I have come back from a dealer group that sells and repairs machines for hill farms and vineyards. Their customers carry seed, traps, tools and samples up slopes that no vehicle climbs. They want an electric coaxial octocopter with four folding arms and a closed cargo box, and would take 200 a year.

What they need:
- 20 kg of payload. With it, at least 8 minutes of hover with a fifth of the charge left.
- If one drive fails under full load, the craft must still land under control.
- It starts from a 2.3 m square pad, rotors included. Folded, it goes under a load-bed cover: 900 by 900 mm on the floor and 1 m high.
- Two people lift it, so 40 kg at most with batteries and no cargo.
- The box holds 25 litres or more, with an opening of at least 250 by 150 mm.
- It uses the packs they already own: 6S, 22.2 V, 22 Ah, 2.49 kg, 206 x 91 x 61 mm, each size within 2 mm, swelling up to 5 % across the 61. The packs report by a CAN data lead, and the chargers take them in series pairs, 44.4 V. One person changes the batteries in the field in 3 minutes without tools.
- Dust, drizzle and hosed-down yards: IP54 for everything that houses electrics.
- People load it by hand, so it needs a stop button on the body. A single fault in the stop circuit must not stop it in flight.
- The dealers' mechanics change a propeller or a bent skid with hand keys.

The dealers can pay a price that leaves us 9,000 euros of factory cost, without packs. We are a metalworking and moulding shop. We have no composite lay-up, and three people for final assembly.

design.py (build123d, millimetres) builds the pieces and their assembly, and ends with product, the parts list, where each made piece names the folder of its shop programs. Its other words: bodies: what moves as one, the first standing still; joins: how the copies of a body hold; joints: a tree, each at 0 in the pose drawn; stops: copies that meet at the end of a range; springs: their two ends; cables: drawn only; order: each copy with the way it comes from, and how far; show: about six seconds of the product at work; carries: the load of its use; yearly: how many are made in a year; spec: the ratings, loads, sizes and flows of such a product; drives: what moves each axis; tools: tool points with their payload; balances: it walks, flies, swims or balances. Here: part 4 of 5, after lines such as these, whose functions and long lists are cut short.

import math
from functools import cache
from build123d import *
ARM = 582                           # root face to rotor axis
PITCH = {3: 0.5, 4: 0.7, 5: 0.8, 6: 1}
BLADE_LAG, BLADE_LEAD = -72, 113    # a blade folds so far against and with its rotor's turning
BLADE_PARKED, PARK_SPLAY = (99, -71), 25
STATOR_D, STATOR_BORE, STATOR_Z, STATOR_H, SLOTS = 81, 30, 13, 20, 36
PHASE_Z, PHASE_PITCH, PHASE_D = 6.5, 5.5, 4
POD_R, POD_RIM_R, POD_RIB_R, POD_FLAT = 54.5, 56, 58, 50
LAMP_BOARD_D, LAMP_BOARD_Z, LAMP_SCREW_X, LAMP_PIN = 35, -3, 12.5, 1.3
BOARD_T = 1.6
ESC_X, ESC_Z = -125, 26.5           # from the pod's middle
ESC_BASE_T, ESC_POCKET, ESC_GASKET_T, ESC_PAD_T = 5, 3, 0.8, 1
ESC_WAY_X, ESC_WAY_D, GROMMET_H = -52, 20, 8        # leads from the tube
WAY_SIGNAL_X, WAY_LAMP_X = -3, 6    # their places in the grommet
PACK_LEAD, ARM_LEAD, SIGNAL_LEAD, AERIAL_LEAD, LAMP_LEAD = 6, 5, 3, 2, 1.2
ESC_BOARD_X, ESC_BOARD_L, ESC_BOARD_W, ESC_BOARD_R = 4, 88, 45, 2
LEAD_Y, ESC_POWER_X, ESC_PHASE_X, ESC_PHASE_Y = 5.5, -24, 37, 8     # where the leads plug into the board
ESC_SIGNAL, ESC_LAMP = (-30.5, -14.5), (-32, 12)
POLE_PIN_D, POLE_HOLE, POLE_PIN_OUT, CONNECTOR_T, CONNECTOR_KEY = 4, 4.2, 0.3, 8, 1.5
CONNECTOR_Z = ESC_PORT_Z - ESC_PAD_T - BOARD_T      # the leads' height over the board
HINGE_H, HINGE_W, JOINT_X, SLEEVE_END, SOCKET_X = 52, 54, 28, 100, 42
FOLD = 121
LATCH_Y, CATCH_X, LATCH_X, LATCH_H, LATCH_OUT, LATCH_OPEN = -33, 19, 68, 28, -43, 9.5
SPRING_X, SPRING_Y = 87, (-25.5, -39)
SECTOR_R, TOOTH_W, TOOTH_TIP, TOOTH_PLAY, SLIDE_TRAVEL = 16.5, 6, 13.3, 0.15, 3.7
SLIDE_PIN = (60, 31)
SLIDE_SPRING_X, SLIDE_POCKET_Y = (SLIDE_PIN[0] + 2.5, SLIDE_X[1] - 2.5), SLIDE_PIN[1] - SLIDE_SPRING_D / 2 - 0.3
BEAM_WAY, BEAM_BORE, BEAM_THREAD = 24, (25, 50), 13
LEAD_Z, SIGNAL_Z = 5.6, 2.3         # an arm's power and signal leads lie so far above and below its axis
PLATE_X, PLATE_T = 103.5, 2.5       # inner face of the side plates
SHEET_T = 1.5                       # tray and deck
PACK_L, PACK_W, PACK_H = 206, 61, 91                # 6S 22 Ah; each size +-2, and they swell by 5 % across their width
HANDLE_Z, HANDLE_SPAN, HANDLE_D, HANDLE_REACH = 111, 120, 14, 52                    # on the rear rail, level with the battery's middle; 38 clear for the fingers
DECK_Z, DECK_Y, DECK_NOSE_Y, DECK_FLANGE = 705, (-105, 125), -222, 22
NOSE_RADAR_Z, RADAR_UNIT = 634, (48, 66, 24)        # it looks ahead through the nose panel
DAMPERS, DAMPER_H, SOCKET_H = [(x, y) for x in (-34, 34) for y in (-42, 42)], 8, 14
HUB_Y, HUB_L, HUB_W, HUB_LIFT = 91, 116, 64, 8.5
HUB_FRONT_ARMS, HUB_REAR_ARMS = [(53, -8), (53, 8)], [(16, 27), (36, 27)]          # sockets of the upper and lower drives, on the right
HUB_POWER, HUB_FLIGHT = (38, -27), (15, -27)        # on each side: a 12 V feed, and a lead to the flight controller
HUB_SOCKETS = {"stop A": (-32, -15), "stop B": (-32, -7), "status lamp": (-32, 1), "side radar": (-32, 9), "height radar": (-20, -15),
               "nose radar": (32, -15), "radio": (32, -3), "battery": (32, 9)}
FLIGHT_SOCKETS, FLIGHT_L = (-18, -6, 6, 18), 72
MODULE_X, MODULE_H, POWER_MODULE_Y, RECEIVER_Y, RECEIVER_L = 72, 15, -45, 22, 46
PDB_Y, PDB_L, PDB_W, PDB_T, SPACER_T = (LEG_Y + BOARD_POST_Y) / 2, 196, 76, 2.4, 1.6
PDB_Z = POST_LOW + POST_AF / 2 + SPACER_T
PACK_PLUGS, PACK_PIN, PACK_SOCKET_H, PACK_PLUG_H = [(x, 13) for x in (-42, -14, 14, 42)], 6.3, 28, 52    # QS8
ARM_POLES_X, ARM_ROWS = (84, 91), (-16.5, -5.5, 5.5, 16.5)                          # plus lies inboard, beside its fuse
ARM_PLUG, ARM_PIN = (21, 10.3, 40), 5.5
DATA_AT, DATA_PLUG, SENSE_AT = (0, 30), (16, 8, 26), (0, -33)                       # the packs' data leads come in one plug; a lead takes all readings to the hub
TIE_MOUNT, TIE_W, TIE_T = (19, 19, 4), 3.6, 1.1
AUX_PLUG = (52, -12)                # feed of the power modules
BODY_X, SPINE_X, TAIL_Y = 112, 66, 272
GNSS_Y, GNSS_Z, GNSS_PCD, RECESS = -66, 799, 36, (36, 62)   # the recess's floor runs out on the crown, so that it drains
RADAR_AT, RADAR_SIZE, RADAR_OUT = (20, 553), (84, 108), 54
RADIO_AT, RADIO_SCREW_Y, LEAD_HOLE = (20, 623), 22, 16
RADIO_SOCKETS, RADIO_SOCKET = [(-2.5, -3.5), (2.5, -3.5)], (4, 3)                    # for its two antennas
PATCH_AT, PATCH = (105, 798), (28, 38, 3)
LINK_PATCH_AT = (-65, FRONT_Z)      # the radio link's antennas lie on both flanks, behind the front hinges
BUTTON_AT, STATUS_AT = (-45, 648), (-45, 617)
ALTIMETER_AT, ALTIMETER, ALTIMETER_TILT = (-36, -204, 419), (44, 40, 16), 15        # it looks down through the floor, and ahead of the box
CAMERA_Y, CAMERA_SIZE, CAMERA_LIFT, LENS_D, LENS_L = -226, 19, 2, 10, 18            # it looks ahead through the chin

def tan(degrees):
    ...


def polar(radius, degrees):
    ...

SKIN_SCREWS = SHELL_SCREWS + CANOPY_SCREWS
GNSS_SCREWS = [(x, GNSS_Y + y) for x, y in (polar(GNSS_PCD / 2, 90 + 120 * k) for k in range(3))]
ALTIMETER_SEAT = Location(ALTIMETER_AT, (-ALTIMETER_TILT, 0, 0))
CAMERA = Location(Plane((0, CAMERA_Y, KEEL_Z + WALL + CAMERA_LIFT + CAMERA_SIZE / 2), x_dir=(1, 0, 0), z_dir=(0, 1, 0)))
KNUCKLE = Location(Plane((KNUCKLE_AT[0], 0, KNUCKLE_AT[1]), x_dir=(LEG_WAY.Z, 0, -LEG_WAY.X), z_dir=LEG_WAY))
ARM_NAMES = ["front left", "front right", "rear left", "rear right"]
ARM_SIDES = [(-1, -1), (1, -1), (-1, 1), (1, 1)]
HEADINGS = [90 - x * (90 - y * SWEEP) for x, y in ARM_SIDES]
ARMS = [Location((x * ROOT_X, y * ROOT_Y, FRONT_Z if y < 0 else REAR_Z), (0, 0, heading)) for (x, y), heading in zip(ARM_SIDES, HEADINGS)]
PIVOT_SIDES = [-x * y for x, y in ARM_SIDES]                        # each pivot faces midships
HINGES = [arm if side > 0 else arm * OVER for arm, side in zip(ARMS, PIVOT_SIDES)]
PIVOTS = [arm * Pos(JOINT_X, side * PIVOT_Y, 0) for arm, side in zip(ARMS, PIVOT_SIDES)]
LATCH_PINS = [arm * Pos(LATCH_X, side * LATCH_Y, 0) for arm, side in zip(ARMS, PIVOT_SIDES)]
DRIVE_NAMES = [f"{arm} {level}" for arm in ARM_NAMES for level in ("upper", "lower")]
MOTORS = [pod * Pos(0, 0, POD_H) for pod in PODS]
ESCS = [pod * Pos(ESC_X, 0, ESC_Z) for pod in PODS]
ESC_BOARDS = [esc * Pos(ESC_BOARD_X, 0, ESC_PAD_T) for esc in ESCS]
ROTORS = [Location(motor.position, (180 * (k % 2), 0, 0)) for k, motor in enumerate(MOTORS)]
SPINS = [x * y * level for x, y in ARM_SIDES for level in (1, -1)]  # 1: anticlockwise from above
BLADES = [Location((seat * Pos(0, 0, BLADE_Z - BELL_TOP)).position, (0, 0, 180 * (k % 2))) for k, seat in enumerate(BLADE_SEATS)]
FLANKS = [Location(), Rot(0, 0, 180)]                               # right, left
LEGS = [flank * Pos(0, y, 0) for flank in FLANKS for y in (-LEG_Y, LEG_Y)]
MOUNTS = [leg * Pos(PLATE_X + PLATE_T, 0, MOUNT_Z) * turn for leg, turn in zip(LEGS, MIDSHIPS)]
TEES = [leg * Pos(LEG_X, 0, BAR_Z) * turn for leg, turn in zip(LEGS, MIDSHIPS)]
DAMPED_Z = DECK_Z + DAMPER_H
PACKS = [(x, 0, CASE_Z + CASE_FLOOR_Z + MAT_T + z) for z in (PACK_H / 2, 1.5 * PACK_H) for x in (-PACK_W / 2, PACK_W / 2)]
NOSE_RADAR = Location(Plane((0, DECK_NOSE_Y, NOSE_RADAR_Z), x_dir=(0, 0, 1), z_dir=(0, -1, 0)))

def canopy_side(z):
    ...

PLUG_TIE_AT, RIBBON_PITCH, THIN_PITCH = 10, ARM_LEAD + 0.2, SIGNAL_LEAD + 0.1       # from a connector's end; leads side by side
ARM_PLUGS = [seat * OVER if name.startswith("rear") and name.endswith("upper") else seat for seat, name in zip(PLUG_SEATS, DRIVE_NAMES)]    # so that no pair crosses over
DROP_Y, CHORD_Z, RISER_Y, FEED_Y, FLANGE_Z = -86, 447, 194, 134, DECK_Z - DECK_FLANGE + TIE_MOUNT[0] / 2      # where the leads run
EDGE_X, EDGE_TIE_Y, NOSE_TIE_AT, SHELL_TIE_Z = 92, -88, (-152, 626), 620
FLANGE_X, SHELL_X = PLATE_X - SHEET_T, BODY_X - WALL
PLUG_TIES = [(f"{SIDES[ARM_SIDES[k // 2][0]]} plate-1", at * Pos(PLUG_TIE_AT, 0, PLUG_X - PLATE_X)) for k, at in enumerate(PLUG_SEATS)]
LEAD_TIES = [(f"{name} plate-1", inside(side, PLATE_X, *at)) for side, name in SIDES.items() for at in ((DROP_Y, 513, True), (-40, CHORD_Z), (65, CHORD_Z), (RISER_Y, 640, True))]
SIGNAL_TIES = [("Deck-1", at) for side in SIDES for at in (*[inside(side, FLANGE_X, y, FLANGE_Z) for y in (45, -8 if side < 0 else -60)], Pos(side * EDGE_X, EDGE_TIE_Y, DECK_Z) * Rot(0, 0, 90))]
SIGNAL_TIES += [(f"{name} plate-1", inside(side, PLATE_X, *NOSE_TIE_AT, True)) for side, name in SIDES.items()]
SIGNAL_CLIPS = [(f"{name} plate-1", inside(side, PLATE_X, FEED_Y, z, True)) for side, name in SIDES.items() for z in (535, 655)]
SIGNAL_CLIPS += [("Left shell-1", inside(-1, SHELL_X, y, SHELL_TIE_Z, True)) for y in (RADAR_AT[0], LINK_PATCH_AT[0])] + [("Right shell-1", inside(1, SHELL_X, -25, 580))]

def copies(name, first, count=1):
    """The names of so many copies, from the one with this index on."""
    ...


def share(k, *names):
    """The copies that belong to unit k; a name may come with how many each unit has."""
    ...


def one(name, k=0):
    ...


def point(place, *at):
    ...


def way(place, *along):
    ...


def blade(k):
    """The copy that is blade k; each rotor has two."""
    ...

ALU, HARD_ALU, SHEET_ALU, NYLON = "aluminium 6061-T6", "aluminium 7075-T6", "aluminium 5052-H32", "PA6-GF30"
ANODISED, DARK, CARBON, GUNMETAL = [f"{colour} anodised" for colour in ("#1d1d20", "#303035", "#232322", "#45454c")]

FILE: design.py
SKIN, BLACK, BOX_PAINT = "#35343a plastic", "#1b1b1d plastic", "#2b2c2a paint"
MADE = {
    "Cross beam": (ALU, DARK), "Right plate": (SHEET_ALU, CARBON), "Left plate": (SHEET_ALU, CARBON), "Frame post": (ALU, "aluminium"),
    "Battery tray": (SHEET_ALU, GUNMETAL), "Battery case": ("PC", BLACK), "Battery mat": ("rubber EPDM", "black rubber"),
    "Deck": (SHEET_ALU, CARBON), "Damped tray": (SHEET_ALU, CARBON),
    "Distribution board": ("FR4", "green"), "Signal hub": ("FR4", "green"), "Controller board": ("FR4", "green"), "Lamp board": ("FR4", "white"),
    "Right shell": ("ASA", SKIN), "Left shell": ("ASA", SKIN), "Canopy": ("ASA", SKIN), "Nose panel": ("ASA", SKIN), "Belly": ("ASA", SKIN),
    "Tail door": ("ASA", SKIN), "Radar cover": ("ASA", BLACK), "Leg seal": ("foam", "black rubber"), "Beam grommet": ("rubber EPDM", "black rubber"),
    "Hinge root": (HARD_ALU, DARK), "Hinge sleeve": (HARD_ALU, DARK), "Latch": (HARD_ALU, GUNMETAL), "Hinge pin": ("stainless steel 420", "stainless steel"),
    "Hinge bush": ("phosphor bronze", "bronze"), "Latch spring": ("stainless steel 304", "stainless steel"), "Arm tube": (HARD_ALU, CARBON),
    "Lock slide": (HARD_ALU, GUNMETAL), "Slide spring": ("stainless steel 304", "stainless steel"),
    "Pod half": (ALU, DARK), "Lamp cap": ("PC", "#4a4a48 plastic"),
    "Controller base": (ALU, GUNMETAL), "Controller housing": ("aluminium A380", "#262626 paint"), "Controller gasket": ("rubber EPDM", "black rubber"),
    "Thermal pad": ("silicone", "grey rubber"), "Phase sleeve": ("rubber EPDM", "black rubber"), "Lead grommet": ("rubber EPDM", "black rubber"), "Tube spacer": (ALU, "aluminium"),
    "Motor base": (ALU, ANODISED), "Motor bell": (ALU, GUNMETAL), "Motor shaft": ("stainless steel 303", "stainless steel"),
    "Anticlockwise blade": (NYLON, "#2b2b2b plastic"), "Clockwise blade": (NYLON, "#2b2b2b plastic"), "Blade eye": (HARD_ALU, DARK),
    "Blade bush": ("stainless steel 303", "stainless steel"), "Blade clamp": (ALU, ANODISED),
    "Leg mount": (ALU, ANODISED), "Knuckle": (ALU, DARK), "Leg": (ALU, CARBON), "Leg tee": (NYLON, BLACK), "Crossbar": (ALU, CARBON),
    "Skid tee": (NYLON, BLACK), "Skid": (HARD_ALU, CARBON), "Foot": ("rubber EPDM", "black rubber"),
    "Box shell": (SHEET_ALU, BOX_PAINT), "Box front": (SHEET_ALU, BOX_PAINT), "Box back": (SHEET_ALU, BOX_PAINT), "Box hatch": (SHEET_ALU, BOX_PAINT),
    "Box rib": (SHEET_ALU, BOX_PAINT), "Box roof": ("ASA", BLACK), "Box post": (ALU, ANODISED),
}
# Machine screws that join metal to metal and have no lock nut are set with medium thread locker, which also seals their holes.
# Liquid locker cracks ASA and PC, and is kept off them: tapping screws go in dry, and thumb screws and all machine screws that pass through or bear on a moulding have a dry nylon patch.
# Screws and nuts are stainless, and blackened.
# Tapping screws have pan heads, except the hexagon tee screws: theirs are hexagons, 7 mm across flats, for a spanner.
STANDARD = {
    "Beam screw": "ISO7380 M6x12", "Post screw": "ISO7380 M5x14", "Tray screw": "ISO7380 M4x10", "Deck screw": "ISO7380 M3x6", "Distribution screw": "ISO7380 M4x16",
    "Damper screw": "ISO7380 M3x5", "Hub screw": "ISO7380 M3x6", "Shell screw": "ISO7380 M3x8", "Canopy screw": "ISO7380 M3x10", "Nose screw": "TAPPING 4.2x13",
    "Belly screw": "ISO7380 M4x10", "Antenna screw": "ISO7380 M3x8", "Radar screw": "TAPPING 2.9x13", "Radio screw": "ISO7380 M3x8", "Root screw": "ISO4762 M6x20",
    "Sleeve screw": "ISO4762 M4x10", "Pod screw": "ISO4762 M4x45", "Lamp screw": "TAPPING 2.2x6.5", "Controller bolt": "ISO4762 M4x60", "Controller nut": "ISO10511 M4",
    "Board screw": "ISO7380 M3x6", "Housing screw": "ISO7380 M3x8", "Motor screw": "ISO7380 M4x12", "Blade screw": "ISO7380 M6x25", "Shaft screw": "ISO7380 M5x20",
    "Mount screw": "ISO4762 M5x25", "Clevis screw": "ISO7380 M5x25", "Knuckle bolt": "ISO7380 M5x45", "Knuckle nut": "ISO7040 M5", "Hexagon tee screw": "TAPPING 4.2x13",
    "Skid bolt": "ISO7380 M4x45", "Skid nut": "ISO10511 M4", "Door nut": "CLINCH M4", "Hatch nut": "CLINCH M4", "Box nut": "CLINCH M6", "Hub standoff": "STANDOFF M3x10",
    "Catch pin": "ISO2338 6x28", "Latch pin": "ISO2338 5x28", "Pod pin": "ISO2338 4x20", "Hinge clip": "DIN6799 8", "Shaft clip": "DIN6799 9",
    "Skin nut": "CLINCH M3", "Deck nut": "CLINCH M3", "Damper nut": "CLINCH M3", "Play screw": "ISO4026 M4x8", "Slide pin": "ISO2338 5x35",
    "Handle screw": "ISO7380 M5x12", "Mount nut": "CLINCH M5", "Case nut": "CLINCH M5", "Crossbar bolt": "ISO7380 M4x45", "Crossbar nut": "ISO10511 M4",
}


def thread(male, d, start, end, pitch=None):
    return {"male": male, "d": d, "pitch": pitch or PITCH[d], "from": list(start), "to": list(end)}


def unit(name, grams, finish=BLACK, material="PC", **more):
    return {"bought": name, "grams": grams, "finish": finish, "material": material, **more}


def knurled(d, length, grams, more=""):
    return unit(f"knurled thumb screw M{d}x{length} with locking patch{more}", grams, "blackened steel", "stainless steel 304", threads=[thread(True, d, (0, 0, 0), (0, 0, -length))])


MOTOR = "frameless outrunner motor 8120, 36N42P, 120 rpm/V, 48 V 3200 W, potted winding"
BOUGHT = {
    "Stator": unit(MOTOR, 280, "copper", "electrical steel M270-35A"),
    "Magnet ring": unit(MOTOR, 130, "nickel", "mild steel S235"),
    "Bearing outer ring": {"bought": "BEARING 6901"},
    "Bearing inner ring": {"bought": "BEARING 6901"},
    # Its waves aren't drawn. Fitted, it is 1.05 to 1.6 high over all tolerances
    "Wave washer": unit("wave washer 12x16, sheet 0.25, free height 2.2, 30 N at 1.2", 0.2, "stainless steel", "stainless spring steel 301"),
    "Thrust shim": unit("shim ring 12x16x1.2", 0.8, "stainless steel", "stainless steel 304"),
    "Antenna seal": {"bought": "ORING 44x2"},
    "Blade spring washer": unit("curved spring washer 10.5x20x0.4, 1.7 high", 0.7, "stainless steel", "stainless spring steel 301"),
    "Blade washer": unit("PTFE washer 10x20x0.5", 0.25, "#b9b9b4 plastic", "PTFE"),
    "Blanking pin": unit("nylon pin 2.5x8", 0.05, "white plastic", "PA6"),
    "Supply connector": unit("keyed two-pole connector, 4 mm contacts, through-hole header with right-angle plug, 80 A", 6.5, "yellow plastic", "PA6"),
    "Phase connector": unit("keyed three-pole connector, 4 mm contacts, through-hole header with right-angle plug, 80 A", 9, "yellow plastic", "PA6"),
    "Door filter": unit("self-adhesive vent filter, water-repellent mesh, 104x58", 1.5, "black fabric", "fabric"),
    **{f"{side} chin filter": unit("self-adhesive vent filter, water-repellent mesh, 40x22", 0.2, "black fabric", "fabric") for side in ("Right", "Left")},
    "Rib strip": unit("self-adhesive anti-slip rubber strip 25x1.5", 16, "black rubber", "rubber"),
    "Edge guard": unit("rubber grommet strip for 1.5 mm sheet", 1.2, "black rubber", "rubber"),
    **{name: unit("releasable cable tie 3.6 on a self-adhesive mount 19x19", 1.5, BLACK, "PA6") for name in ("Plug tie", "Lead tie", "Signal tie", "Signal clip")},
    "Side liner": unit("self-adhesive soft polyurethane foam tape 19x12", 2, "black rubber", "foam"),
    "Stop liner": unit("self-adhesive foam tape 19x6", 1.2, "black rubber", "foam"),
    **{f"{end} beam seal": unit("self-adhesive closed-cell EPDM foam tape 4x3, with a slip skin", 1.2, "black rubber", "foam") for end in ("Front", "Rear")},
    "Door seal": unit("self-adhesive closed-cell EPDM foam tape 4x3", 0.5, "black rubber", "foam"),
    "Battery handle": unit("bow handle, 120 centres, M5 inserts, 500 N", 45, BLACK, NYLON, threads=[thread(False, 5, (x, 0, 0), (x, 0, 12)) for x in (-HANDLE_SPAN / 2, HANDLE_SPAN / 2)]),
    **{f"{name} retainer": unit(f"nylon screw retaining washer M{d}", 0.05, "white plastic", "PA6", flexible=True) for name, d in (("Case", 5), ("Door", 4))},
    "Distribution nut": unit("knurled broaching nut M4 for circuit boards", 1, "tin", "mild steel S235", threads=[thread(False, 4, (0, 0, 2), (0, 0, -1.5))]),
    "Board spacer": unit("nylon spacer washer 4.3x9x1.6", 0.1, "white plastic", "PA6"),
    "Battery pack": unit("lithium polymer battery pack 6S 22.2 V 22 Ah 25C, with protection board and thermistor; it reports cells, current and temperature by isolated CAN", 2490, "#2b4a7a plastic", "PVC"),
    "Battery strap": unit("hook-and-loop strap 25 x 700", 16, "black fabric", "fabric"),
    "Pack socket": unit("QS8 connector, board half, 300 A peak", 16, BLACK, "PA6"),
    "Pack plug": unit("QS8-S anti-spark connector, lead half, 300 A peak", 16, BLACK, "PA6"),
    "Data connector": unit("keyed and latched 8-way connector, 3 mm pitch, board header with plug", 3, BLACK, "PA6"),
    "Arm connector": unit("XT90 in-line connector pair with sheaths, 90 A", 15, "yellow plastic", "PA6"),
    # Four of them put the flight controller and its tray, 120 g together, at 24 Hz, half the rotors' speed in hover.
    "Damper": unit("silicone gel vibration mount 9x8 M3, 0.7 N/mm", 2, "grey rubber", "silicone", threads=[thread(True, 3, (0, 0, 0), (0, 0, -5)), thread(False, 3, (0, 0, DAMPER_H), (0, 0, 3))]),
    "Flight controller": unit("flight controller with three inertial units and two supply inputs, 5 V 4 W", 87, DARK, ALU),
    "Power module": unit("step-down converter module, 44.4 V in, 12 V 5 A out", 40),
    "Receiver": unit("radio control receiver 2.4 GHz, 5 V 1 W", 16),
    "Satellite antenna": unit("RTK satellite antenna with receiver and compass, 5 V 2 W", 105, "#3b3b40 plastic",
                              threads=[thread(False, 3, (x, y - GNSS_Y, 0), (x, y - GNSS_Y, 7)) for x, y in GNSS_SCREWS]),
    "Patch antenna": unit("self-adhesive patch antenna 2.4 GHz", 5),
    "Obstacle radar": unit("obstacle radar module 24 GHz, 12 V 2 W", 60),
    "Radio link": unit("data and video radio link 2.4 GHz, with two MMCX antenna sockets, 12 V 4 W", 68, ANODISED, ALU, threads=[thread(False, 3, (x, 0, 0), (x, 0, 7)) for x in (-RADIO_SCREW_Y, RADIO_SCREW_Y)]),
    "Stop button": unit("latching push button 16 mm with two separate normally closed contacts, IP67, 24 V 2 A", 14, DARK, ALU, threads=[thread(True, 16, (0, 0, 0), (0, 0, -14), 1)]),
    "Button nut": unit("panel nut M16x1", 2, "nickel", "brass C360", threads=[thread(False, 16, (0, 0, 0), (0, 0, 3), 1)]),
    "Status lamp": unit("status lamp module, 5 V 0.5 W", 5),
    "Height radar": unit("height radar 1 to 30 m, 12 V 1.5 W", 45),
    "Pilot camera": unit("pilot camera, 12 V 2 W", 20),
    "Door screw": knurled(4, 40, 9), "Hatch screw": knurled(4, 8, 6), "Box screw": knurled(6, 60, 24),
    # The spring in its head lifts a slackened screw clear of the tray, and isn't drawn
    "Case screw": knurled(5, 12, 20, " and lifting spring"),
}
pieces = {name: {"folder": name.lower().replace(" ", "_"), "material": material, "finish": finish} for name, (material, finish) in MADE.items()}
pieces |= {name: {"bought": size, "finish": "blackened steel"} for name, size in STANDARD.items()} | BOUGHT

# ---------------------------------------------------------------- What moves
DRIVE_FIXED = ["Pod half", ("Pod screw", 2), "Pod pin", "Controller base", "Lead grommet", "Thermal pad", "Controller board", "Supply connector", "Phase connector", ("Board screw", 4),
               "Controller gasket", "Controller housing", ("Housing screw", 4), "Phase sleeve", "Motor base", ("Motor screw", 4), "Stator", ("Bearing outer ring", 2)]
ARM_FIXED = ["Hinge sleeve", ("Hinge bush", 2), "Sleeve screw", "Latch spring", "Slide spring", "Arm tube", "Lamp cap", "Lamp board", ("Lamp screw", 2),
             ("Tube spacer", 2), ("Controller bolt", 2), ("Controller nut", 2), "Blanking pin"]
ROTOR_TURNING = ["Motor bell", "Magnet ring", "Motor shaft", ("Bearing inner ring", 2), "Thrust shim", "Wave washer", "Shaft clip", ("Blade bush", 2), ("Blade washer", 4), "Blade clamp",
                 ("Blade spring washer", 2), ("Blade screw", 2), "Shaft screw"]
BLADE_NAMES = [f"{drive} blade {letter}" for drive in DRIVE_NAMES for letter in "AB"]
SKIN_NUTS = {f"{side} plate-1": share(k, ("Skin nut", len(SKIN_SCREWS))) for k, side in enumerate(("Right", "Left"))}
MOUNT_NUT_COPIES = {f"{side} plate-1": share(k, ("Mount nut", 2)) for k, side in enumerate(("Right", "Left"))}
DECK_UNITS = copies("Power module", 0, 2) + copies("Receiver", 0, 2)
CHIN_FILTERS = ["Right chin filter-1", "Left chin filter-1"]
POD_THRUST = 270                    # N: two rotors at full power, the lower one less a fifth
# At 120 rpm/V the blades' 4300 rpm take 35.8 V, which leaves 8.6 V for 72 A in winding, bridge, leads and packs.
ROTOR_RPM, HOVER_TORQUE, PEAK_TORQUE = 5300, 2.8, 5.7        # unloaded on 44.4 V; with the full load, at 35 A; at MOTOR_AMPS


def parked(i):
    """Before an arm folds, its hubs are turned across it and its blades are laid back along it."""
    back = HEADINGS[i] + 180 + PIVOT_SIDES[i] * PARK_SPLAY
    hubs = {f"{DRIVE_NAMES[k]} rotor": (SPINS[k] * back - 90 - sum(BLADE_PARKED) / 2) % 360 for k in (2 * i, 2 * i + 1)}
    return hubs, {name: BLADE_PARKED[k % 2] for k, name in enumerate(BLADE_NAMES[4 * i:4 * i + 4])}


bodies, joints, stops, springs, drives, joins = {"frame": ["Cross beam-1"]}, [], [], [], [], []
for i, name in enumerate(ARM_NAMES):
    arm, latch, slide, axis = f"{name} arm", f"{name} latch", f"{name} slide", way(HINGES[i], 0, 0, 1)
    bodies[arm] = share(i, *ARM_FIXED) + share(2 * i, *DRIVE_FIXED) + share(2 * i + 1, *DRIVE_FIXED)
    bodies[latch], bodies[slide] = share(i, "Latch", "Latch pin"), share(i, "Lock slide", "Slide pin")
    hubs, blades = parked(i)
    # Latch and slide each hold the arm spread, and the slide holds it folded.
    joints += [{"name": f"{name} fold", "type": "hinge", "on": "frame", "moves": arm, "at": point(PIVOTS[i]), "axis": axis, "range": [0, FOLD],
                "after": {latch: LATCH_OPEN, slide: SLIDE_TRAVEL, **hubs, **blades}, "holds_by": share(i, "Latch", "Catch pin")},
               {"name": latch, "type": "hinge", "on": arm, "moves": latch, "at": point(LATCH_PINS[i]), "axis": axis, "range": [0, LATCH_OPEN]},
               {"name": slide, "type": "slide", "on": arm, "moves": slide, "at": point(HINGES[i], *SLIDE_PIN, 0), "axis": way(HINGES[i], 1, 0, 0), "range": [0, SLIDE_TRAVEL]}]
    stops += [{"joint": slide, "at": end, "between": share(i, "Slide pin", "Hinge sleeve")} for end in (0, SLIDE_TRAVEL)]
    stops += [{"joint": f"{name} fold", "at": end, "between": share(i, "Hinge sleeve", "Hinge root")} for end in (0, FOLD)]
    stops += [{"joint": latch, "at": end, "between": share(i, "Latch", "Hinge sleeve")} for end in (0, LATCH_OPEN)]
    springs.append({"copy": one("Latch spring", i), "from": [arm, point(HINGES[i], SPRING_X, SPRING_Y[0], 0)], "to": [latch, point(HINGES[i], SPRING_X, SPRING_Y[1], 0)]})
    springs.append({"copy": one("Slide spring", i), "from": [slide, point(HINGES[i], SLIDE_SPRING_X[0], SLIDE_PIN[1], 0)], "to": [arm, point(HINGES[i], SLIDE_SPRING_X[1], SLIDE_PIN[1], 0)]})
    joins += [[*share(i, "Catch pin", "Hinge root"), "glue"], [*share(i, "Slide pin", "Lock slide"), "glue"], [*share(i, "Latch pin", "Latch"), "press"], [*share(i, "Arm tube", "Hinge sleeve"), "glue"],
              [*share(i, "Lamp cap", "Arm tube"), "glue"], [one("Blanking pin", i), one("Lead grommet", 2 * i + 1), "press"],
              *[[bush, one("Hinge sleeve", i), "press"] for bush in share(i, ("Hinge bush", 2))]]
for k, name in enumerate(DRIVE_NAMES):
    rotor = f"{name} rotor"
    bodies[rotor] = share(k, *ROTOR_TURNING)
    joints.append({"name": rotor, "type": "hinge", "on": f"{ARM_NAMES[k // 2]} arm", "moves": rotor, "at": point(ROTORS[k]), "axis": [0, 0, SPINS[k]]})
    drives.append({"joint": rotor, "by": share(k, "Stator", "Magnet ring"), "rated": HOVER_TORQUE, "peak": PEAK_TORQUE, "speed": 6 * ROTOR_RPM, "brake": False})
    joins += [[*share(k, "Stator", "Motor base"), "glue"], [*share(k, "Magnet ring", "Motor bell"), "glue"], [*share(k, "Thermal pad", "Controller base"), "glue"],
              [*share(k, "Motor shaft", "Motor bell"), "press"], *[[bush, one("Blade clamp", k), "press"] for bush in share(k, ("Blade bush", 2))],
              *[[connector, one("Controller board", k), "solder"] for connector in share(k, "Supply connector", "Phase connector")],
              [*share(k, "Pod pin", "Pod half"), "press"], [*share(k, "Phase sleeve", "Controller housing"), "press"],
              [*share(k, "Lead grommet", "Controller base"), "press"], [one("Pod half", k), one("Arm tube", k // 2), "clamp"],
              *[[outer, one("Motor base", k), "press"] for outer in share(k, ("Bearing outer ring", 2))],
              # The inner rings are only a push fit, which the wave washer can move
              *[[inner, one("Motor shaft", k), "press"] for inner in share(k, ("Bearing inner ring", 2))]]
for k, name in enumerate(BLADE_NAMES):
    bodies[name] = [blade(k), one("Blade eye", k)]
    joins.append([*bodies[name], "overmould"])
    joints.append({"name": name, "type": "hinge", "on": f"{DRIVE_NAMES[k // 2]} rotor", "moves": name, "at": point(BLADES[k]), "axis": [0, 0, SPINS[k // 2]],
                   "range": [BLADE_LAG, BLADE_LEAD], "holds_by": [one("Blade washer", 2 * k + 1), one("Blade eye", k)]})
    stops.append({"joint": name, "at": BLADE_LAG, "between": [blade(k), one("Blade clamp", k // 2)]})

joins += [[nut, "Left plate-1" if k < 2 else "Right plate-1", "press"] for k, nut in enumerate(copies("Door nut", 0, 4))]
joins += [[nut, "Box back-1", "press"] for nut in copies("Hatch nut", 0, 4)]
joins += [[nut, "Box back-1" if k % 2 else "Box front-1", "press"] for k, nut in enumerate(copies("Box nut", 0, 4))]
joins += [[nut, plate_copy, "press"] for plate_copy, nuts in [*SKIN_NUTS.items(), *MOUNT_NUT_COPIES.items()] for nut in nuts]
joins += [[nut, "Battery tray-1", "press"] for nut in copies("Case nut", 0, 2)]
joins += [[fitting, "Deck-1", "press"] for fitting in copies("Hub standoff", 0, 4) + copies("Deck nut", 0, 6) + copies("Damper nut", 0, 4) + copies("Edge guard", 0, 2)]
joins += [[nut, "Distribution board-1", "press"] for nut in copies("Distribution nut", 0, 4)]
joins += [[plug, "Distribution board-1", "solder"] for plug in copies("Pack socket", 0, 4) + ["Data connector-1"]]
joins += [[*share(k, "Plug tie", "Arm connector"), "tie"] for k in range(8)]
joins += [[*share(k, f"{name} retainer", f"{name} screw"), "press"] for name, count in (("Case", 2), ("Door", 4)) for k in range(count)]
joins += [[one("Beam grommet", i), one("Cross beam", i // 2), "press"] for i in range(4)]
# A pack's plug is held by its sprung contacts, and pulls out by hand
joins += [[*share(k, "Pack plug", "Pack socket"), "press"] for k in range(4)]
# Units, liners, filters, seals, spacers and ties are held by adhesive tape, the box's panels by structural adhesive.
TIES = {one(name, k): seat for name, ties in (("Plug tie", PLUG_TIES), ("Lead tie", LEAD_TIES), ("Signal tie", SIGNAL_TIES), ("Signal clip", SIGNAL_CLIPS)) for k, (seat, _) in enumerate(ties)}
joins += [[copy, seat, "glue"] for copy, seat in TIES.items()]
CASE_LINING = ["Battery mat-1", *copies("Stop liner", 0, 4), *copies("Side liner", 0, 4)]
joins += [[copy, seat, "glue"] for seat, stuck in {
    "Deck-1": [*DECK_UNITS, "Obstacle radar-2"], "Damped tray-1": ["Flight controller-1"], "Battery case-1": CASE_LINING, "Distribution board-1": copies("Board spacer", 0, 4),
    "Right plate-1": copies("Leg seal", 0, 2), "Left plate-1": copies("Leg seal", 2, 2), "Cross beam-1": ["Front beam seal-1"], "Cross beam-2": ["Rear beam seal-1"],
    "Tail door-1": ["Door filter-1", *copies("Door seal", 0, 2)], "Canopy-1": copies("Patch antenna", 0, 2), "Right shell-1": ["Patch antenna-3"],
    "Left shell-1": ["Obstacle radar-1", "Status lamp-1", "Patch antenna-4"], "Belly-1": ["Height radar-1", "Pilot camera-1", *CHIN_FILTERS],
    "Box shell-1": ["Box front-1", "Box back-1", "Box roof-1", *copies("Box rib", 0, 2)], "Box rib-1": ["Rib strip-1"], "Box rib-2": ["Rib strip-2"]}.items() for copy in stuck]
joins += [[strap, held, "tie"] for strap in copies("Battery strap", 0, 2) for held in ["Battery case-1", *copies("Battery pack", 2, 2)]]
joins += [[pack, "Battery mat-1", "rests"] for pack in copies("Battery pack", 0, 2)]

# Crossbars and skids are only screwed to the legs, so that a bent one is changed in the field.
for k in range(4):
    joins += [[*share(k, "Leg", "Knuckle"), "glue"], [*share(k, "Leg tee", "Leg"), "glue"], [*share(k, "Box post", "Leg tee"), "glue"],
              [one("Skid tee", k), one("Skid", k // 2), "glue"], [one("Foot", k), one("Skid", k // 2), "glue"]]

# Rails
#   44.4 V, 170 A in hover, 580 A for seconds: four 6S packs, two in series and two such strings side by side, 8 AWG leads, QS8 plugs.
#     Each string has three 100 A fuses side by side on the distribution board, and each drive one of 80 A. The plugs are the isolator, and their resistors stop the spark.
#   12 V, 5 A, twice: each power module is fed through a 5 A fuse on the distribution board. The right one feeds radio and radars, each through a fuse of its own on the hub.
#     Each feeds one channel of the stop circuit.
#   5 V, 3 A, twice: a step-down converter on the hub for each module, each with a lead of its own to one of the flight controller's two supply inputs.
# Battery watch: the distribution board measures each string's current, and each pack reports its cells and its temperature by a data lead; one lead takes all this to the hub.
#   The flight controller arms only if four packs report and both strings carry current, and lands if one string's share falls.
# Motors: each has its controller board on the arm, which makes its own supply from the 44.4 V and holds the current to 72 A; a 10 AWG pair with an XT90 beside the arm's root,
#   a five-core lead from the hub (run, throttle pulse, CAN high, CAN low, ground), and three 12 AWG phase leads. Pair and phases each have one keyed plug on the board.
#   They are commutated by their back voltage, and have no encoder or brake. Each drive has its own throttle line; the drives' CAN bus, at 250 kbit/s, reports and stands in for it.
#   On the hub each of a lead's five cores has a resistor or fuse of its own, and the bus has a clamp; the drives' transceivers bear 60 V, and each has a 54 V TVS array at its socket.
#   Radars, lamp and packs have a second bus.
# Stop: a drive has its gate supply only while its run line is live. Two channels feed the run lines, each from its own power module, through its own fuse, lead and
#   normally closed contact of the button, and through a diode and a resistor for each drive. The button opens both. One broken or shorted channel stops nothing in flight,
#   and one broken run line only its own drive. The flight controller reads both channels: if one opens it lands, or on the ground disarms.
#   It arms only by radio, after it has seen both channels and all eight drives follow the button.
# Arm lamps: 12 V from the upper controller board of that arm.
# On the hub, by one lead each: radio link, nose radar, side radar, height radar (12 V), status lamp (5 V).
# On the flight controller: satellite antenna and both receivers (5 V), each receiver with its patch antenna; the antennas' leads are so long that the canopy lifts 120 mm
#   before they are unplugged. On the radio link: the pilot camera (12 V), and a patch antenna on each flank.
RED, DARK_LEAD, GREY = "red rubber", "black rubber", "grey rubber"
LEAD_BEND = 3.6                     # radius of a bend, in diameters
# The beam's grommet grips an arm's leads. Their slack lies as a loose coil in the tube, out of which a folded hinge draws 56 mm.
COIL_X, COIL_R, COIL_TURNS, COIL_CORNERS = (SLEEVE_END, 380), 18.5, 2, 8
BEAM_TURN = (72, 58)                # a rear arm's upper and lower pair turn into the beam so far behind the root face; both pairs of a front arm take the second
UNDER_POST_Z, UNDER_TRAY_Z, DECK_DROP_X = (431, 424), 466, 93.5
PDB_TOP, HUB_TOP, CONNECTOR_TOP = PDB_Z + PDB_T, DECK_Z + HUB_LIFT + BOARD_T, BOARD_T + CONNECTOR_Z
THIN_LIFT = TIE_MOUNT[2] + SIGNAL_LEAD / 2          # a tied lead's middle over what its mount is stuck on
RIBBON_X, THIN_X = PLATE_X - TIE_MOUNT[2] - ARM_LEAD / 2, PLATE_X - THIN_LIFT


def lead(d, finish, corners, body="frame", frame_corners=0):
    """A cable along straight runs with round bends. It is fast to the frame up to so many corners, and to the body from there on."""
    corners = [Vector(corner) for corner in corners]
    runs = [(b - a).normalized() for a, b in zip(corners, corners[1:])]
    marks = [(0, corners[0], runs[0])]
    for k, (corner, before, after) in enumerate(zip(corners[1:], runs, runs[1:]), 1):
        turn, radius = before.get_angle(after), LEAD_BEND * d
        if turn < 4:
            marks.append((k, corner, (before + after).normalized()))
            continue
        reach, bulge = radius * tan(turn / 2), radius / math.cos(math.radians(turn / 2)) - radius
        bend = [(k, corner - before * reach, before), (k, corner + (after - before).normalized() * bulge, (before + after).normalized()), (k, corner + after * reach, after)]
        marks += [mark for mark in bend[::1 if turn > 40 else 2] if (mark[1] - marks[-1][1]).length > 1]
    marks = [mark for mark in marks if (mark[1] - corners[-1]).length > 1] + [(len(runs), corners[-1], runs[-1])]
    return {"d": d, "finish": finish,
            "through": [["frame" if k < frame_corners else body, [round(v, 2) for v in at], [round(v, 3) for v in along]] for k, at, along in marks]}


def on(place, *points):
    return [(place * Pos(*at)).position for at in points]


def lane(n, count=5, pitch=THIN_PITCH):
    """Where lead n of so many lies in their tie."""
    return (n - (count - 1) / 2) * pitch


def coil(y, z):
    """The corners of the coil that a lead makes from its place beside the tube's axis."""
    r, start, steps = math.hypot(y, z), math.degrees(math.atan2(z, y)), COIL_TURNS * COIL_CORNERS
    return [(COIL_X[0] + n * (COIL_X[1] - COIL_X[0]) / steps, *polar(r + (COIL_R - r) * min(1, n / 2, (steps - n) / 2), start + n * 360 / COIL_CORNERS)) for n in range(steps + 1)]


def arm_lead(k, d, finish, fuselage, y, z, controller):
    """From the fuselage through beam, hinge and tube to controller board k; (y, z) is its place in the beam's grommet."""
    arm = ARMS[k // 2]
    fuselage = fuselage + on(arm, (-BEAM_WAY, y, z))
    return lead(d, finish, [*fuselage, *on(arm, *coil(y, z)), *on(ESC_BOARDS[k], *controller)], f"{ARM_NAMES[k // 2]} arm", len(fuselage))


def on_hub(x, y, rise):
    """The two corners of a lead that stands up from a socket of the hub."""
    return [(x, HUB_Y + y, HUB_TOP), (x, HUB_Y + y, HUB_TOP + rise)]


def down_the_nose(side, n):
    """Lane n of the tie behind the front beam."""
    return [(side * THIN_X, NOSE_TIE_AT[0] - lane(n), NOSE_TIE_AT[1] + z) for z in (30 + lane(n), 2 * lane(n) - 24)]


def along_the_edge(side, n, y):
    """Lane n along the deck's edge, from y forward and down the nose."""
    return [(side * (EDGE_X + lane(n)), at, DECK_Z + THIN_LIFT) for at in (y, DECK_Y[0] - 8 - lane(n))] + down_the_nose(side, n)


def on_flange(side, n, y):
    """Lane n on the deck's flange."""
    return side * (FLANGE_X - THIN_LIFT), y, FLANGE_Z + lane(n)


def under_the_deck(side, n, drop_y, top, y):
    """Down through the deck's way at drop_y, and forward along the flange to y."""
    return [(side * DECK_DROP_X, drop_y, top), (side * DECK_DROP_X, drop_y, FLANGE_Z + lane(n)), on_flange(side, n, 56), on_flange(side, n, y)]


def from_hub_to_flank(name, side, n, y, *corners):
    (x, socket_y), rise = HUB_SOCKETS[name], 24
    return lead(SIGNAL_LEAD, GREY, [*on_hub(x, socket_y, rise), *under_the_deck(side, n, HUB_Y + socket_y + 4, HUB_TOP + rise, y), *corners])


cables = []
for k, plug in enumerate(ARM_PLUGS):
    (side, end), lower, up, arm = ARM_SIDES[k // 2], k % 2, 1 - 2 * (k % 2), ARMS[k // 2]
    way_x, low = ESC_WAY_X - ESC_BOARD_X, -ESC_Z - ESC_PAD_T
    for pole, finish, x in zip((1, -1), (RED, DARK_LEAD), ARM_POLES_X):
        across, row = up * pole * LEAD_Y, PDB_Y + ARM_ROWS[lower + 2 * (end > 0)]
        tail, head, beyond = on(plug, *[(along, -pole * ARM_PIN, 0) for along in (0, ARM_PLUG[2], ARM_PLUG[2] + 12)])
        if end < 0:                 # down the side plate, aft along its foot, and under the post into the board
            at, under = lane(2 - 2 * lower + (tail.Z > plug.position.Z), 4, RIBBON_PITCH), UNDER_POST_Z[lower]
            pigtail = [(side * x, row, PDB_Z), (side * x, row, under), (side * x, 132, under), (side * (x + 3), 100, CHORD_Z + at),
                       *[(side * RIBBON_X, y, CHORD_Z + at) for y in (76, DROP_Y + at)], (side * RIBBON_X, DROP_Y + at, tail.Z), tail]
            fuselage = [head, beyond, *on(arm, (-BEAM_TURN[1], across, up * LEAD_Z))]
        else:                       # up the side plate
            at = lane(2 * lower + (tail.Y > plug.position.Y), 4, RIBBON_PITCH)
            pigtail = [(side * x, row, PDB_TOP), (side * x, row, PDB_TOP + 20), tail - (0, 0, 14), tail]
            fuselage = [head, beyond, *[(side * RIBBON_X, RISER_Y + at, z) for z in (622, 664)], *on(arm, (-BEAM_TURN[lower], across, up * LEAD_Z))]
        controller = [(way_x, pole * LEAD_Y, low + LEAD_Z), *[(along, pole * LEAD_Y, CONNECTOR_TOP) for along in (way_x, ESC_POWER_X - CONNECTOR_T / 2)]]
        cables += [lead(ARM_LEAD, finish, pigtail), arm_lead(k, ARM_LEAD, finish, fuselage, across, up * LEAD_Z, controller)]
    socket_x, socket_y = (HUB_FRONT_ARMS if end < 0 else HUB_REAR_ARMS)[lower]
    if end < 0:
        fuselage = [*on_hub(side * socket_x, socket_y, 12), (side * (EDGE_X + lane(3 + lower)), 52, HUB_TOP + 12), *along_the_edge(side, 3 + lower, 15),
                    *on(arm, *[(-92 - 8 * lower, 0, z) for z in (30 + 10 * lower, up * SIGNAL_Z)])]
    else:
        fuselage = [*on_hub(side * socket_x, socket_y, 34 - 6 * lower), *on(arm, (-84, 0, 25 - 6 * lower), (-43 - 3 * lower, 0, up * SIGNAL_Z))]
    way_x, arch = way_x + WAY_SIGNAL_X, BOARD_T + 4.2 * SIGNAL_LEAD
    controller = [(way_x, 0, low + SIGNAL_Z), (way_x, 0, arch), (way_x + 17, 0, arch), (*ESC_SIGNAL, arch), (*ESC_SIGNAL, BOARD_T)]
    cables.append(arm_lead(k, SIGNAL_LEAD, GREY, fuselage, 0, up * SIGNAL_Z, controller))
    for phase in (-1, 0, 1):
        board = on(ESC_BOARDS[k], (ESC_PHASE_X + CONNECTOR_T / 2, phase * ESC_PHASE_Y, CONNECTOR_TOP), (ESC_PHASE_X + 17, phase * PHASE_PITCH, CONNECTOR_TOP))
        cables.append(lead(PHASE_D, DARK_LEAD, board + on(MOTORS[k], (-39.5, phase * PHASE_PITCH, PHASE_Z), (-32, phase * PHASE_PITCH, STATOR_Z - 3)), f"{ARM_NAMES[k // 2]} arm"))
for i, name in enumerate(ARM_NAMES):
    way_x, low = ESC_WAY_X - ESC_BOARD_X + WAY_LAMP_X, 8 - ESC_Z - ESC_PAD_T
    for y, finish in ((LAMP_PIN, DARK_LEAD), (-LAMP_PIN, RED)):
        x, arch, pair = ESC_LAMP[0] + y / 2, 9 + y, math.copysign(LAMP_LEAD / 2, y)
        board = on(ESC_BOARDS[2 * i], (x, ESC_LAMP[1], BOARD_T), (x, ESC_LAMP[1], arch), (way_x + 13, pair, arch), (way_x, pair, arch), (way_x, pair, low), (way_x + 3, 7 + y, low - 8))
        tube = on(ARMS[i], (ARM - 62, 7 + y, 0), (ARM + POD_FLAT + LAMP_BOARD_Z - BOARD_T, y, 0))
        cables.append(lead(LAMP_LEAD, finish, board + tube, f"{name} arm"))
for (pack_x, _, pack_z), (plug_x, plug_y), pin in zip(PACKS, [PACK_PLUGS[k] for k in (1, 2, 0, 3)], (-6, 6, -2, 2)):
    z, data_x, data_y = pack_z + 25, math.copysign(28, pack_x), PDB_Y + DATA_AT[1]
    for pole, finish in ((1, RED), (-1, DARK_LEAD)):
        x = plug_x + pole * PACK_PIN
        cables.append(lead(PACK_LEAD, finish, [(x, PACK_L / 2, z), (x, PDB_Y + plug_y, z), (x, PDB_Y + plug_y, PDB_TOP + PACK_PLUG_H)]))
    cables.append(lead(SIGNAL_LEAD, GREY, [(data_x, PACK_L / 2, z), (data_x, data_y, z), (pin, data_y, z - 36), (pin, data_y, PDB_TOP + DATA_PLUG[2])]))
MODULE_TOP, SOCKETS_Z, SOCKETS_Y = DECK_Z + MODULE_H, DAMPED_Z + SHEET_T + SOCKET_H, FLIGHT_L / 2 + 4
for side in (1, -1):
    feed_x, feed_y, x, riser = side * AUX_PLUG[0], PDB_Y + AUX_PLUG[1], side * MODULE_X, FEED_Y + lane(1, 2)
    inner, outer = [side * socket for socket in FLIGHT_SOCKETS[2:]]
    cables += [
        lead(SIGNAL_LEAD, RED, [(feed_x, feed_y, PDB_TOP), (feed_x, feed_y, UNDER_TRAY_Z), (x, riser, UNDER_TRAY_Z), (side * THIN_X, riser, UNDER_TRAY_Z), (side * THIN_X, riser, 756),
                                (x, POWER_MODULE_Y - 15, 756), (x, POWER_MODULE_Y - 15, MODULE_TOP)]),
        lead(SIGNAL_LEAD, RED, on_hub(side * HUB_POWER[0], HUB_POWER[1], 33) + [(x - side * 10, POWER_MODULE_Y + 18, HUB_TOP + 33), (x - side * 10, POWER_MODULE_Y + 18, MODULE_TOP)]),
        lead(SIGNAL_LEAD, GREY, on_hub(side * HUB_FLIGHT[0], HUB_FLIGHT[1], SOCKETS_Z - HUB_TOP) + [(inner, SOCKETS_Y, SOCKETS_Z)]),
        lead(SIGNAL_LEAD, GREY, [(outer, SOCKETS_Y, SOCKETS_Z), (outer, 55, SOCKETS_Z), (side * 66, 57, 732), (side * 66, RECEIVER_Y + 12, 732), (side * 66, RECEIVER_Y + 12, MODULE_TOP)]),
        lead(AERIAL_LEAD, DARK_LEAD, [(side * canopy_side(PATCH_AT[1]), *PATCH_AT), (side * 88, *PATCH_AT), (side * 45, 140, 785), (side * 45, 10, 785),
                                      (side * 80, RECEIVER_Y + 12, 770), (side * 80, RECEIVER_Y + 12, MODULE_TOP)]),
    ]
(RADIO_Y, RADIO_Z), CLIP_X, SENSE_Y, WATCH_Y = RADIO_AT, SHELL_X - THIN_LIFT, PDB_Y + SENSE_AT[1], FEED_Y + lane(0, 2)
AERIAL_ENDS = [[(x, RADIO_Y + y, RADIO_Z + z) for x in (BODY_X - RADIO_SOCKET[1], THIN_X - 4 * (y > 0))] for y, z in RADIO_SOCKETS]
cables += [
    # The satellite antenna's lead hangs in a loop, whose lowest point lies below its socket.
    lead(4, DARK_LEAD, [(0, GNSS_Y, GNSS_Z), (0, GNSS_Y, 765), (-60, -100, 750), (-40, -175, 722), (0, -140, 714), (0, -75, SOCKETS_Z), (0, -SOCKETS_Y, SOCKETS_Z)]),
    lead(SIGNAL_LEAD, GREY, [(0, SENSE_Y, PDB_TOP), (0, SENSE_Y, UNDER_TRAY_Z), (30, WATCH_Y, UNDER_TRAY_Z), (THIN_X, WATCH_Y, UNDER_TRAY_Z), (THIN_X, WATCH_Y, HUB_TOP + 18),
                             *on_hub(*HUB_SOCKETS["battery"], 18)[::-1]]),
    *[from_hub_to_flank(name, -1, n, BUTTON_AT[0] + y, (21 - BODY_X, BUTTON_AT[0] + y, BUTTON_AT[1] + 6)) for name, n, y in (("stop A", 3, -3), ("stop B", 2, 3))],
    from_hub_to_flank("status lamp", -1, 1, -26, (-THIN_X, -26, STATUS_AT[1] + 22), (-THIN_X, *STATUS_AT), (-SHELL_X, *STATUS_AT)),
    from_hub_to_flank("side radar", -1, 0, RADAR_AT[0], *[(-x, RADAR_AT[0], z) for x, z in ((THIN_X, 660), (CLIP_X, SHELL_TIE_Z + 16), (CLIP_X, SHELL_TIE_Z - 16), (THIN_X, 580),
                                                                                        (THIN_X, RADAR_AT[1]), (BODY_X, RADAR_AT[1]))]),
    from_hub_to_flank("radio", 1, 1, RADIO_Y + 3, (THIN_X, RADIO_Y + 3, RADIO_Z + 4), (BODY_X, RADIO_Y + 3, RADIO_Z + 4)),
    lead(SIGNAL_LEAD, GREY, [*on_hub(*HUB_SOCKETS["height radar"], 22), (-30, 48, HUB_TOP + 22), (-EDGE_X, 44, HUB_TOP + 22), *along_the_edge(-1, 2, 5), (ALTIMETER_AT[0], -160, 570),
                             *on(ALTIMETER_SEAT, (0, 0, 70), (0, 0, ALTIMETER[2]))]),
    lead(SIGNAL_LEAD, GREY, [*on_hub(*HUB_SOCKETS["nose radar"], 25), (30, 40, HUB_TOP + 25), (47, -100, HUB_TOP + 25), (10, -140, 725), (0, -150, NOSE_RADAR_Z), NOSE_RADAR.position]),
    lead(SIGNAL_LEAD, DARK_LEAD, [(BODY_X, RADIO_Y - 3, RADIO_Z + 4), (THIN_X, RADIO_Y - 3, RADIO_Z + 4), on_flange(1, 2, RADIO_Y - 3), on_flange(1, 2, DECK_Y[0] - 8), *down_the_nose(1, 1),
                                  (20, -160, 570), *on(CAMERA, (0, -55, 10), (0, -CAMERA_SIZE / 2, 10))]),
    # The radio link's antennas: one on its own shell, and one over the deck on the other.
    lead(AERIAL_LEAD, DARK_LEAD, [*AERIAL_ENDS[0], (CLIP_X, -8, 580), (CLIP_X, -42, 580), (CLIP_X, *LINK_PATCH_AT), (BODY_X, *LINK_PATCH_AT)]),
    lead(AERIAL_LEAD, DARK_LEAD, [*AERIAL_ENDS[1], *under_the_deck(1, 0, 104, 748, RADIO_Y + 9)[::-1], *under_the_deck(-1, 4, 73, 748, LINK_PATCH_AT[0]),
                                  *[(-x, LINK_PATCH_AT[0], z) for x, z in ((THIN_X, 654), (CLIP_X, SHELL_TIE_Z + 14), (CLIP_X, LINK_PATCH_AT[1]), (BODY_X, LINK_PATCH_AT[1]))]]),
]

# ---------------------------------------------------------------- Order of assembly
RIGHT, LEFT, REAR, FRONT, ABOVE, BELOW = [1, 0, 0], [-1, 0, 0], [0, 1, 0], [0, -1, 0], [0, 0, 1], [0, 0, -1]


def put(what, source=None, travel=40):
    step = {"put": [what] if isinstance(what, str) else what}
    return step | {"from": source, "travel": travel} if source else step


def group(name, steps, source, travel):
    return [{"group": name, "steps": steps}, put(f"@{name}", source, travel)]


def from_both_sides(name, count, travel=30):
    return [put(copies(name, 0, count), RIGHT, travel), put(copies(name, count, count), LEFT, travel)]


def ties_on(seat):
    return [copy for copy, stuck_on in TIES.items() if stuck_on == seat]


def drive_steps(k):
    """A motor, built up and screwed to its pod half."""
    top, under = way(MOTORS[k], 0, 0, 1), way(MOTORS[k], 0, 0, -1)
    at_clip, at_collar = share(k, "Thrust shim", "Wave washer")[::1 - 2 * (k % 2)]      # an upper rotor pulls on its clip, a lower one pushes on its collar
    bell = [put(one("Motor bell", k)), put(one("Motor shaft", k), under, 70), put(one("Magnet ring", k), under, 60), put(at_collar, under, 50)]
    # The shaft is pressed into the bearing under the bell while a sleeve, through the empty seat at the foot, backs that inner ring.
    # The foot's bearing follows, pressed on both its rings at once, with the base screwed to the jig by its four threads and the shaft's hub end backed.
    return [put(one("Motor base", k)), put(share(2 * k + 1, "Bearing outer ring", "Bearing inner ring"), top, 15),
            put(one("Stator", k), top, 30), *group(f"{DRIVE_NAMES[k]} bell", bell, top, 50),
            put(share(2 * k, "Bearing outer ring", "Bearing inner ring"), under, 15),
            put(at_clip, under, 10), put(one("Shaft clip", k), way(ROTORS[k], -1, 0, 0), 60),
            put(one("Pod half", k), under, 20), put(share(k, ("Motor screw", 4)), under, 55), put(one("Pod pin", k), under, 45)]


def controller_steps(k):
    top = way(ESCS[k], 0, 0, 1)
    board = [put(one("Controller board", k)), put(share(k, "Supply connector", "Phase connector"), top, 10)]
    grommet = [put(one("Lead grommet", k), top)] + [put(one("Blanking pin", k // 2), top)] * (k % 2)
    # All leads are plugged into the open board; the housing comes last.
    return [*grommet, put(one("Thermal pad", k), top), *group(f"{DRIVE_NAMES[k]} board", board, top, 40), put(share(k, ("Board screw", 4)), top),
            put(one("Controller gasket", k), top), put(one("Phase sleeve", k), top), put(one("Controller housing", k), top, 70), put(share(k, ("Housing screw", 4)), top, 50)]


def arm_steps(i):
    out, back, behind = way(ARMS[i], 1, 0, 0), way(ARMS[i], -1, 0, 0), way(HINGES[i], 0, 1, 0)
    lamp = [put(one("Lamp cap", i)), put(one("Lamp board", i), back, 20), put(share(i, ("Lamp screw", 2)), back, 20)]
    return [put(one("Hinge sleeve", i)), put(one("Hinge bush", 2 * i), ABOVE, 30), put(one("Hinge bush", 2 * i + 1), BELOW, 30),
            put(one("Arm tube", i), out, 70), put(one("Sleeve screw", i), behind, 25),
            put(one("Slide spring", i), behind, 15), put(one("Lock slide", i), behind, 20), put(one("Slide pin", i), ABOVE, 50),
            *group(f"{DRIVE_NAMES[2 * i]} drive", drive_steps(2 * i), ABOVE, 40), *group(f"{DRIVE_NAMES[2 * i + 1]} drive", drive_steps(2 * i + 1), BELOW, 40),
            put(share(2 * i, ("Pod screw", 2)), ABOVE, 100), put(share(2 * i + 1, ("Pod screw", 2)), BELOW, 100), *group(f"{ARM_NAMES[i]} lamp", lamp, out, 20),
            put(one("Controller base", 2 * i + 1), BELOW, 75), put(share(i, ("Tube spacer", 2)), ABOVE, 60), put(one("Controller base", 2 * i), ABOVE, 75),
            put(share(i, ("Controller bolt", 2)), ABOVE, 70), put(share(i, ("Controller nut", 2)), BELOW, 20), *controller_steps(2 * i), *controller_steps(2 * i + 1)]


def rotor_steps(k):
    """Each blade is stacked on its bush, both bushes are pressed into the clamp, and the propeller goes onto its motor as one."""
    top, under = way(ROTORS[k], 0, 0, 1), way(ROTORS[k], 0, 0, -1)
    propeller = [put(one("Blade clamp", k))]
    for j in (2 * k, 2 * k + 1):
        first, second = share(j, ("Blade washer", 2))
        moulded = [put(one("Blade eye", j)), put(blade(j), top, 30)]
        stack = [put(one("Blade bush", j)), put(first, top, 20), *group(BLADE_NAMES[j], moulded, top, 30),
                 put(second, top, 20), put(one("Blade spring washer", j), top, 20)]
        propeller += group(f"{BLADE_NAMES[j]} on its bush", stack, under, 20)
    return [*group(f"{DRIVE_NAMES[k]} propeller", propeller, top, 30), put(share(k, ("Blade screw", 2), "Shaft screw"), top, 35)]


def gear_steps(side):
    """Two legs on their skid."""
    out, back = way(FLANKS[side], 1, 0, 0), way(FLANKS[side], -1, 0, 0)
    steps = [put(one("Skid", side))]
    for k in (2 * side, 2 * side + 1):
        end, midships = way(TEES[k], 0, -1, 0), way(TEES[k], 0, 1, 0)
        leg = [put(one("Leg", k)), put(one("Knuckle", k), way(LEGS[k] * KNUCKLE, 0, 0, 1), 30), put(one("Knuckle bolt", k), end, 55), put(one("Knuckle nut", k), midships, 20),
               put(one("Leg tee", k), BELOW, 60), put(one("Box post", k), ABOVE, 20)]
        steps += [put(one("Skid tee", k), end, 190), put(one("Skid bolt", k), out, 55), put(one("Skid nut", k), back, 20), put(one("Foot", k), end, 40),
                  *group(f"leg {k + 1}", leg, ABOVE, 50), put(one("Hexagon tee screw", k), midships, 25)]
    return steps


order = [
    put("Left plate-1"), put(copies("Door nut", 0, 2), FRONT, 10), put(SKIN_NUTS["Left plate-1"] + MOUNT_NUT_COPIES["Left plate-1"] + ties_on("Left plate-1"), RIGHT, 20),
    put(copies("Cross beam", 0, 2), RIGHT, 60), put(copies("Beam screw", 6, 6), LEFT), put(copies("Frame post", 2, 2), RIGHT, 20), put(copies("Post screw", 3, 2), LEFT),
    put(copies("Frame post", 0, 2), RIGHT, 20), put(copies("Leg mount", 2, 2), LEFT, 30), put(copies("Mount screw", 4, 4), LEFT, 55),
    *group("right side", [put("Right plate-1"), put(copies("Door nut", 2, 2), FRONT, 10), put(SKIN_NUTS["Right plate-1"] + MOUNT_NUT_COPIES["Right plate-1"] + ties_on("Right plate-1"), LEFT, 20)],
           RIGHT, 60),
    put(copies("Beam screw", 0, 6), RIGHT), put(copies("Post screw", 0, 2), RIGHT), put(copies("Leg mount", 0, 2), RIGHT, 30), put(copies("Mount screw", 0, 4), RIGHT, 55),
    *from_both_sides("Leg seal", 2, 40), {"put": ["Front beam seal-1", "Rear beam seal-1"], "in_place": "wound"},
    {"group": "tray", "steps": [put("Battery tray-1"), put(copies("Case nut", 0, 2), BELOW, 10)]}, {"put": ["@tray"], "path": [[0, 0, 5], [0, 420, 0]]},
    put(copies("Tray screw", 0, 4), ABOVE, 45),
    *group("deck", [put("Deck-1"), put(copies("Hub standoff", 0, 4) + copies("Damper nut", 0, 4), BELOW, 15), put(copies("Deck nut", 0, 3), LEFT, 10), put(copies("Deck nut", 3, 3), RIGHT, 10),
                    put(copies("Edge guard", 0, 2), ABOVE, 10), put(copies("Damper", 0, 4), ABOVE, 15), put("Damped tray-1", ABOVE, 15),
                    put(copies("Damper screw", 0, 4), ABOVE, 15), put("Flight controller-1", ABOVE, 15), put("Signal hub-1", ABOVE, 30), put(copies("Hub screw", 0, 4), ABOVE, 15),
                    put(DECK_UNITS, ABOVE, 15), put("Obstacle radar-2", FRONT, 15)], FRONT, 420),
    *from_both_sides("Deck screw", 3),
    put(copies("Signal tie", 0, 2), LEFT, 10), put(copies("Signal tie", 3, 2), RIGHT, 10), put(["Signal tie-3", "Signal tie-6"], ABOVE, 10),
    # The distribution board goes in and out through the belly's opening, with its own post on it.
    {"group": "distribution", "steps": [put("Distribution board-1"), put(copies("Distribution nut", 0, 4) + copies("Pack socket", 0, 4) + ["Data connector-1"], ABOVE, 10),
                                        put(copies("Board spacer", 0, 4), BELOW, 10), put("Frame post-5", BELOW, 10), put(copies("Distribution screw", 0, 4)[1::2], BELOW, 25)]},
    {"put": ["@distribution"], "path": [[0, 15, 0], [0, 0, -90]]},
    put(copies("Distribution screw", 0, 4)[::2], BELOW, 25), put("Post screw-3", RIGHT), put("Post screw-6", LEFT),
    *[{"put": share(i, ("Arm connector", 2)), "path": [[0, -22, 0], [-60 * side, 0, 0], [0, 420, 0]]} for i, (side, _) in enumerate(ARM_SIDES[:2])], put(copies("Arm connector", 4, 4), ABOVE, 22),
    *group("left gear", gear_steps(1), LEFT, 50), put(copies("Crossbar", 0, 2), RIGHT, 60), *group("right gear", gear_steps(0), RIGHT, 60),
    put(copies("Crossbar bolt", 0, 4), ABOVE, 55), put(copies("Crossbar nut", 0, 4), BELOW, 20),
    *[put(share(k, ("Clevis screw", 2)), way(MOUNTS[k], 0, 1, 0), 40) for k in range(4)],
]
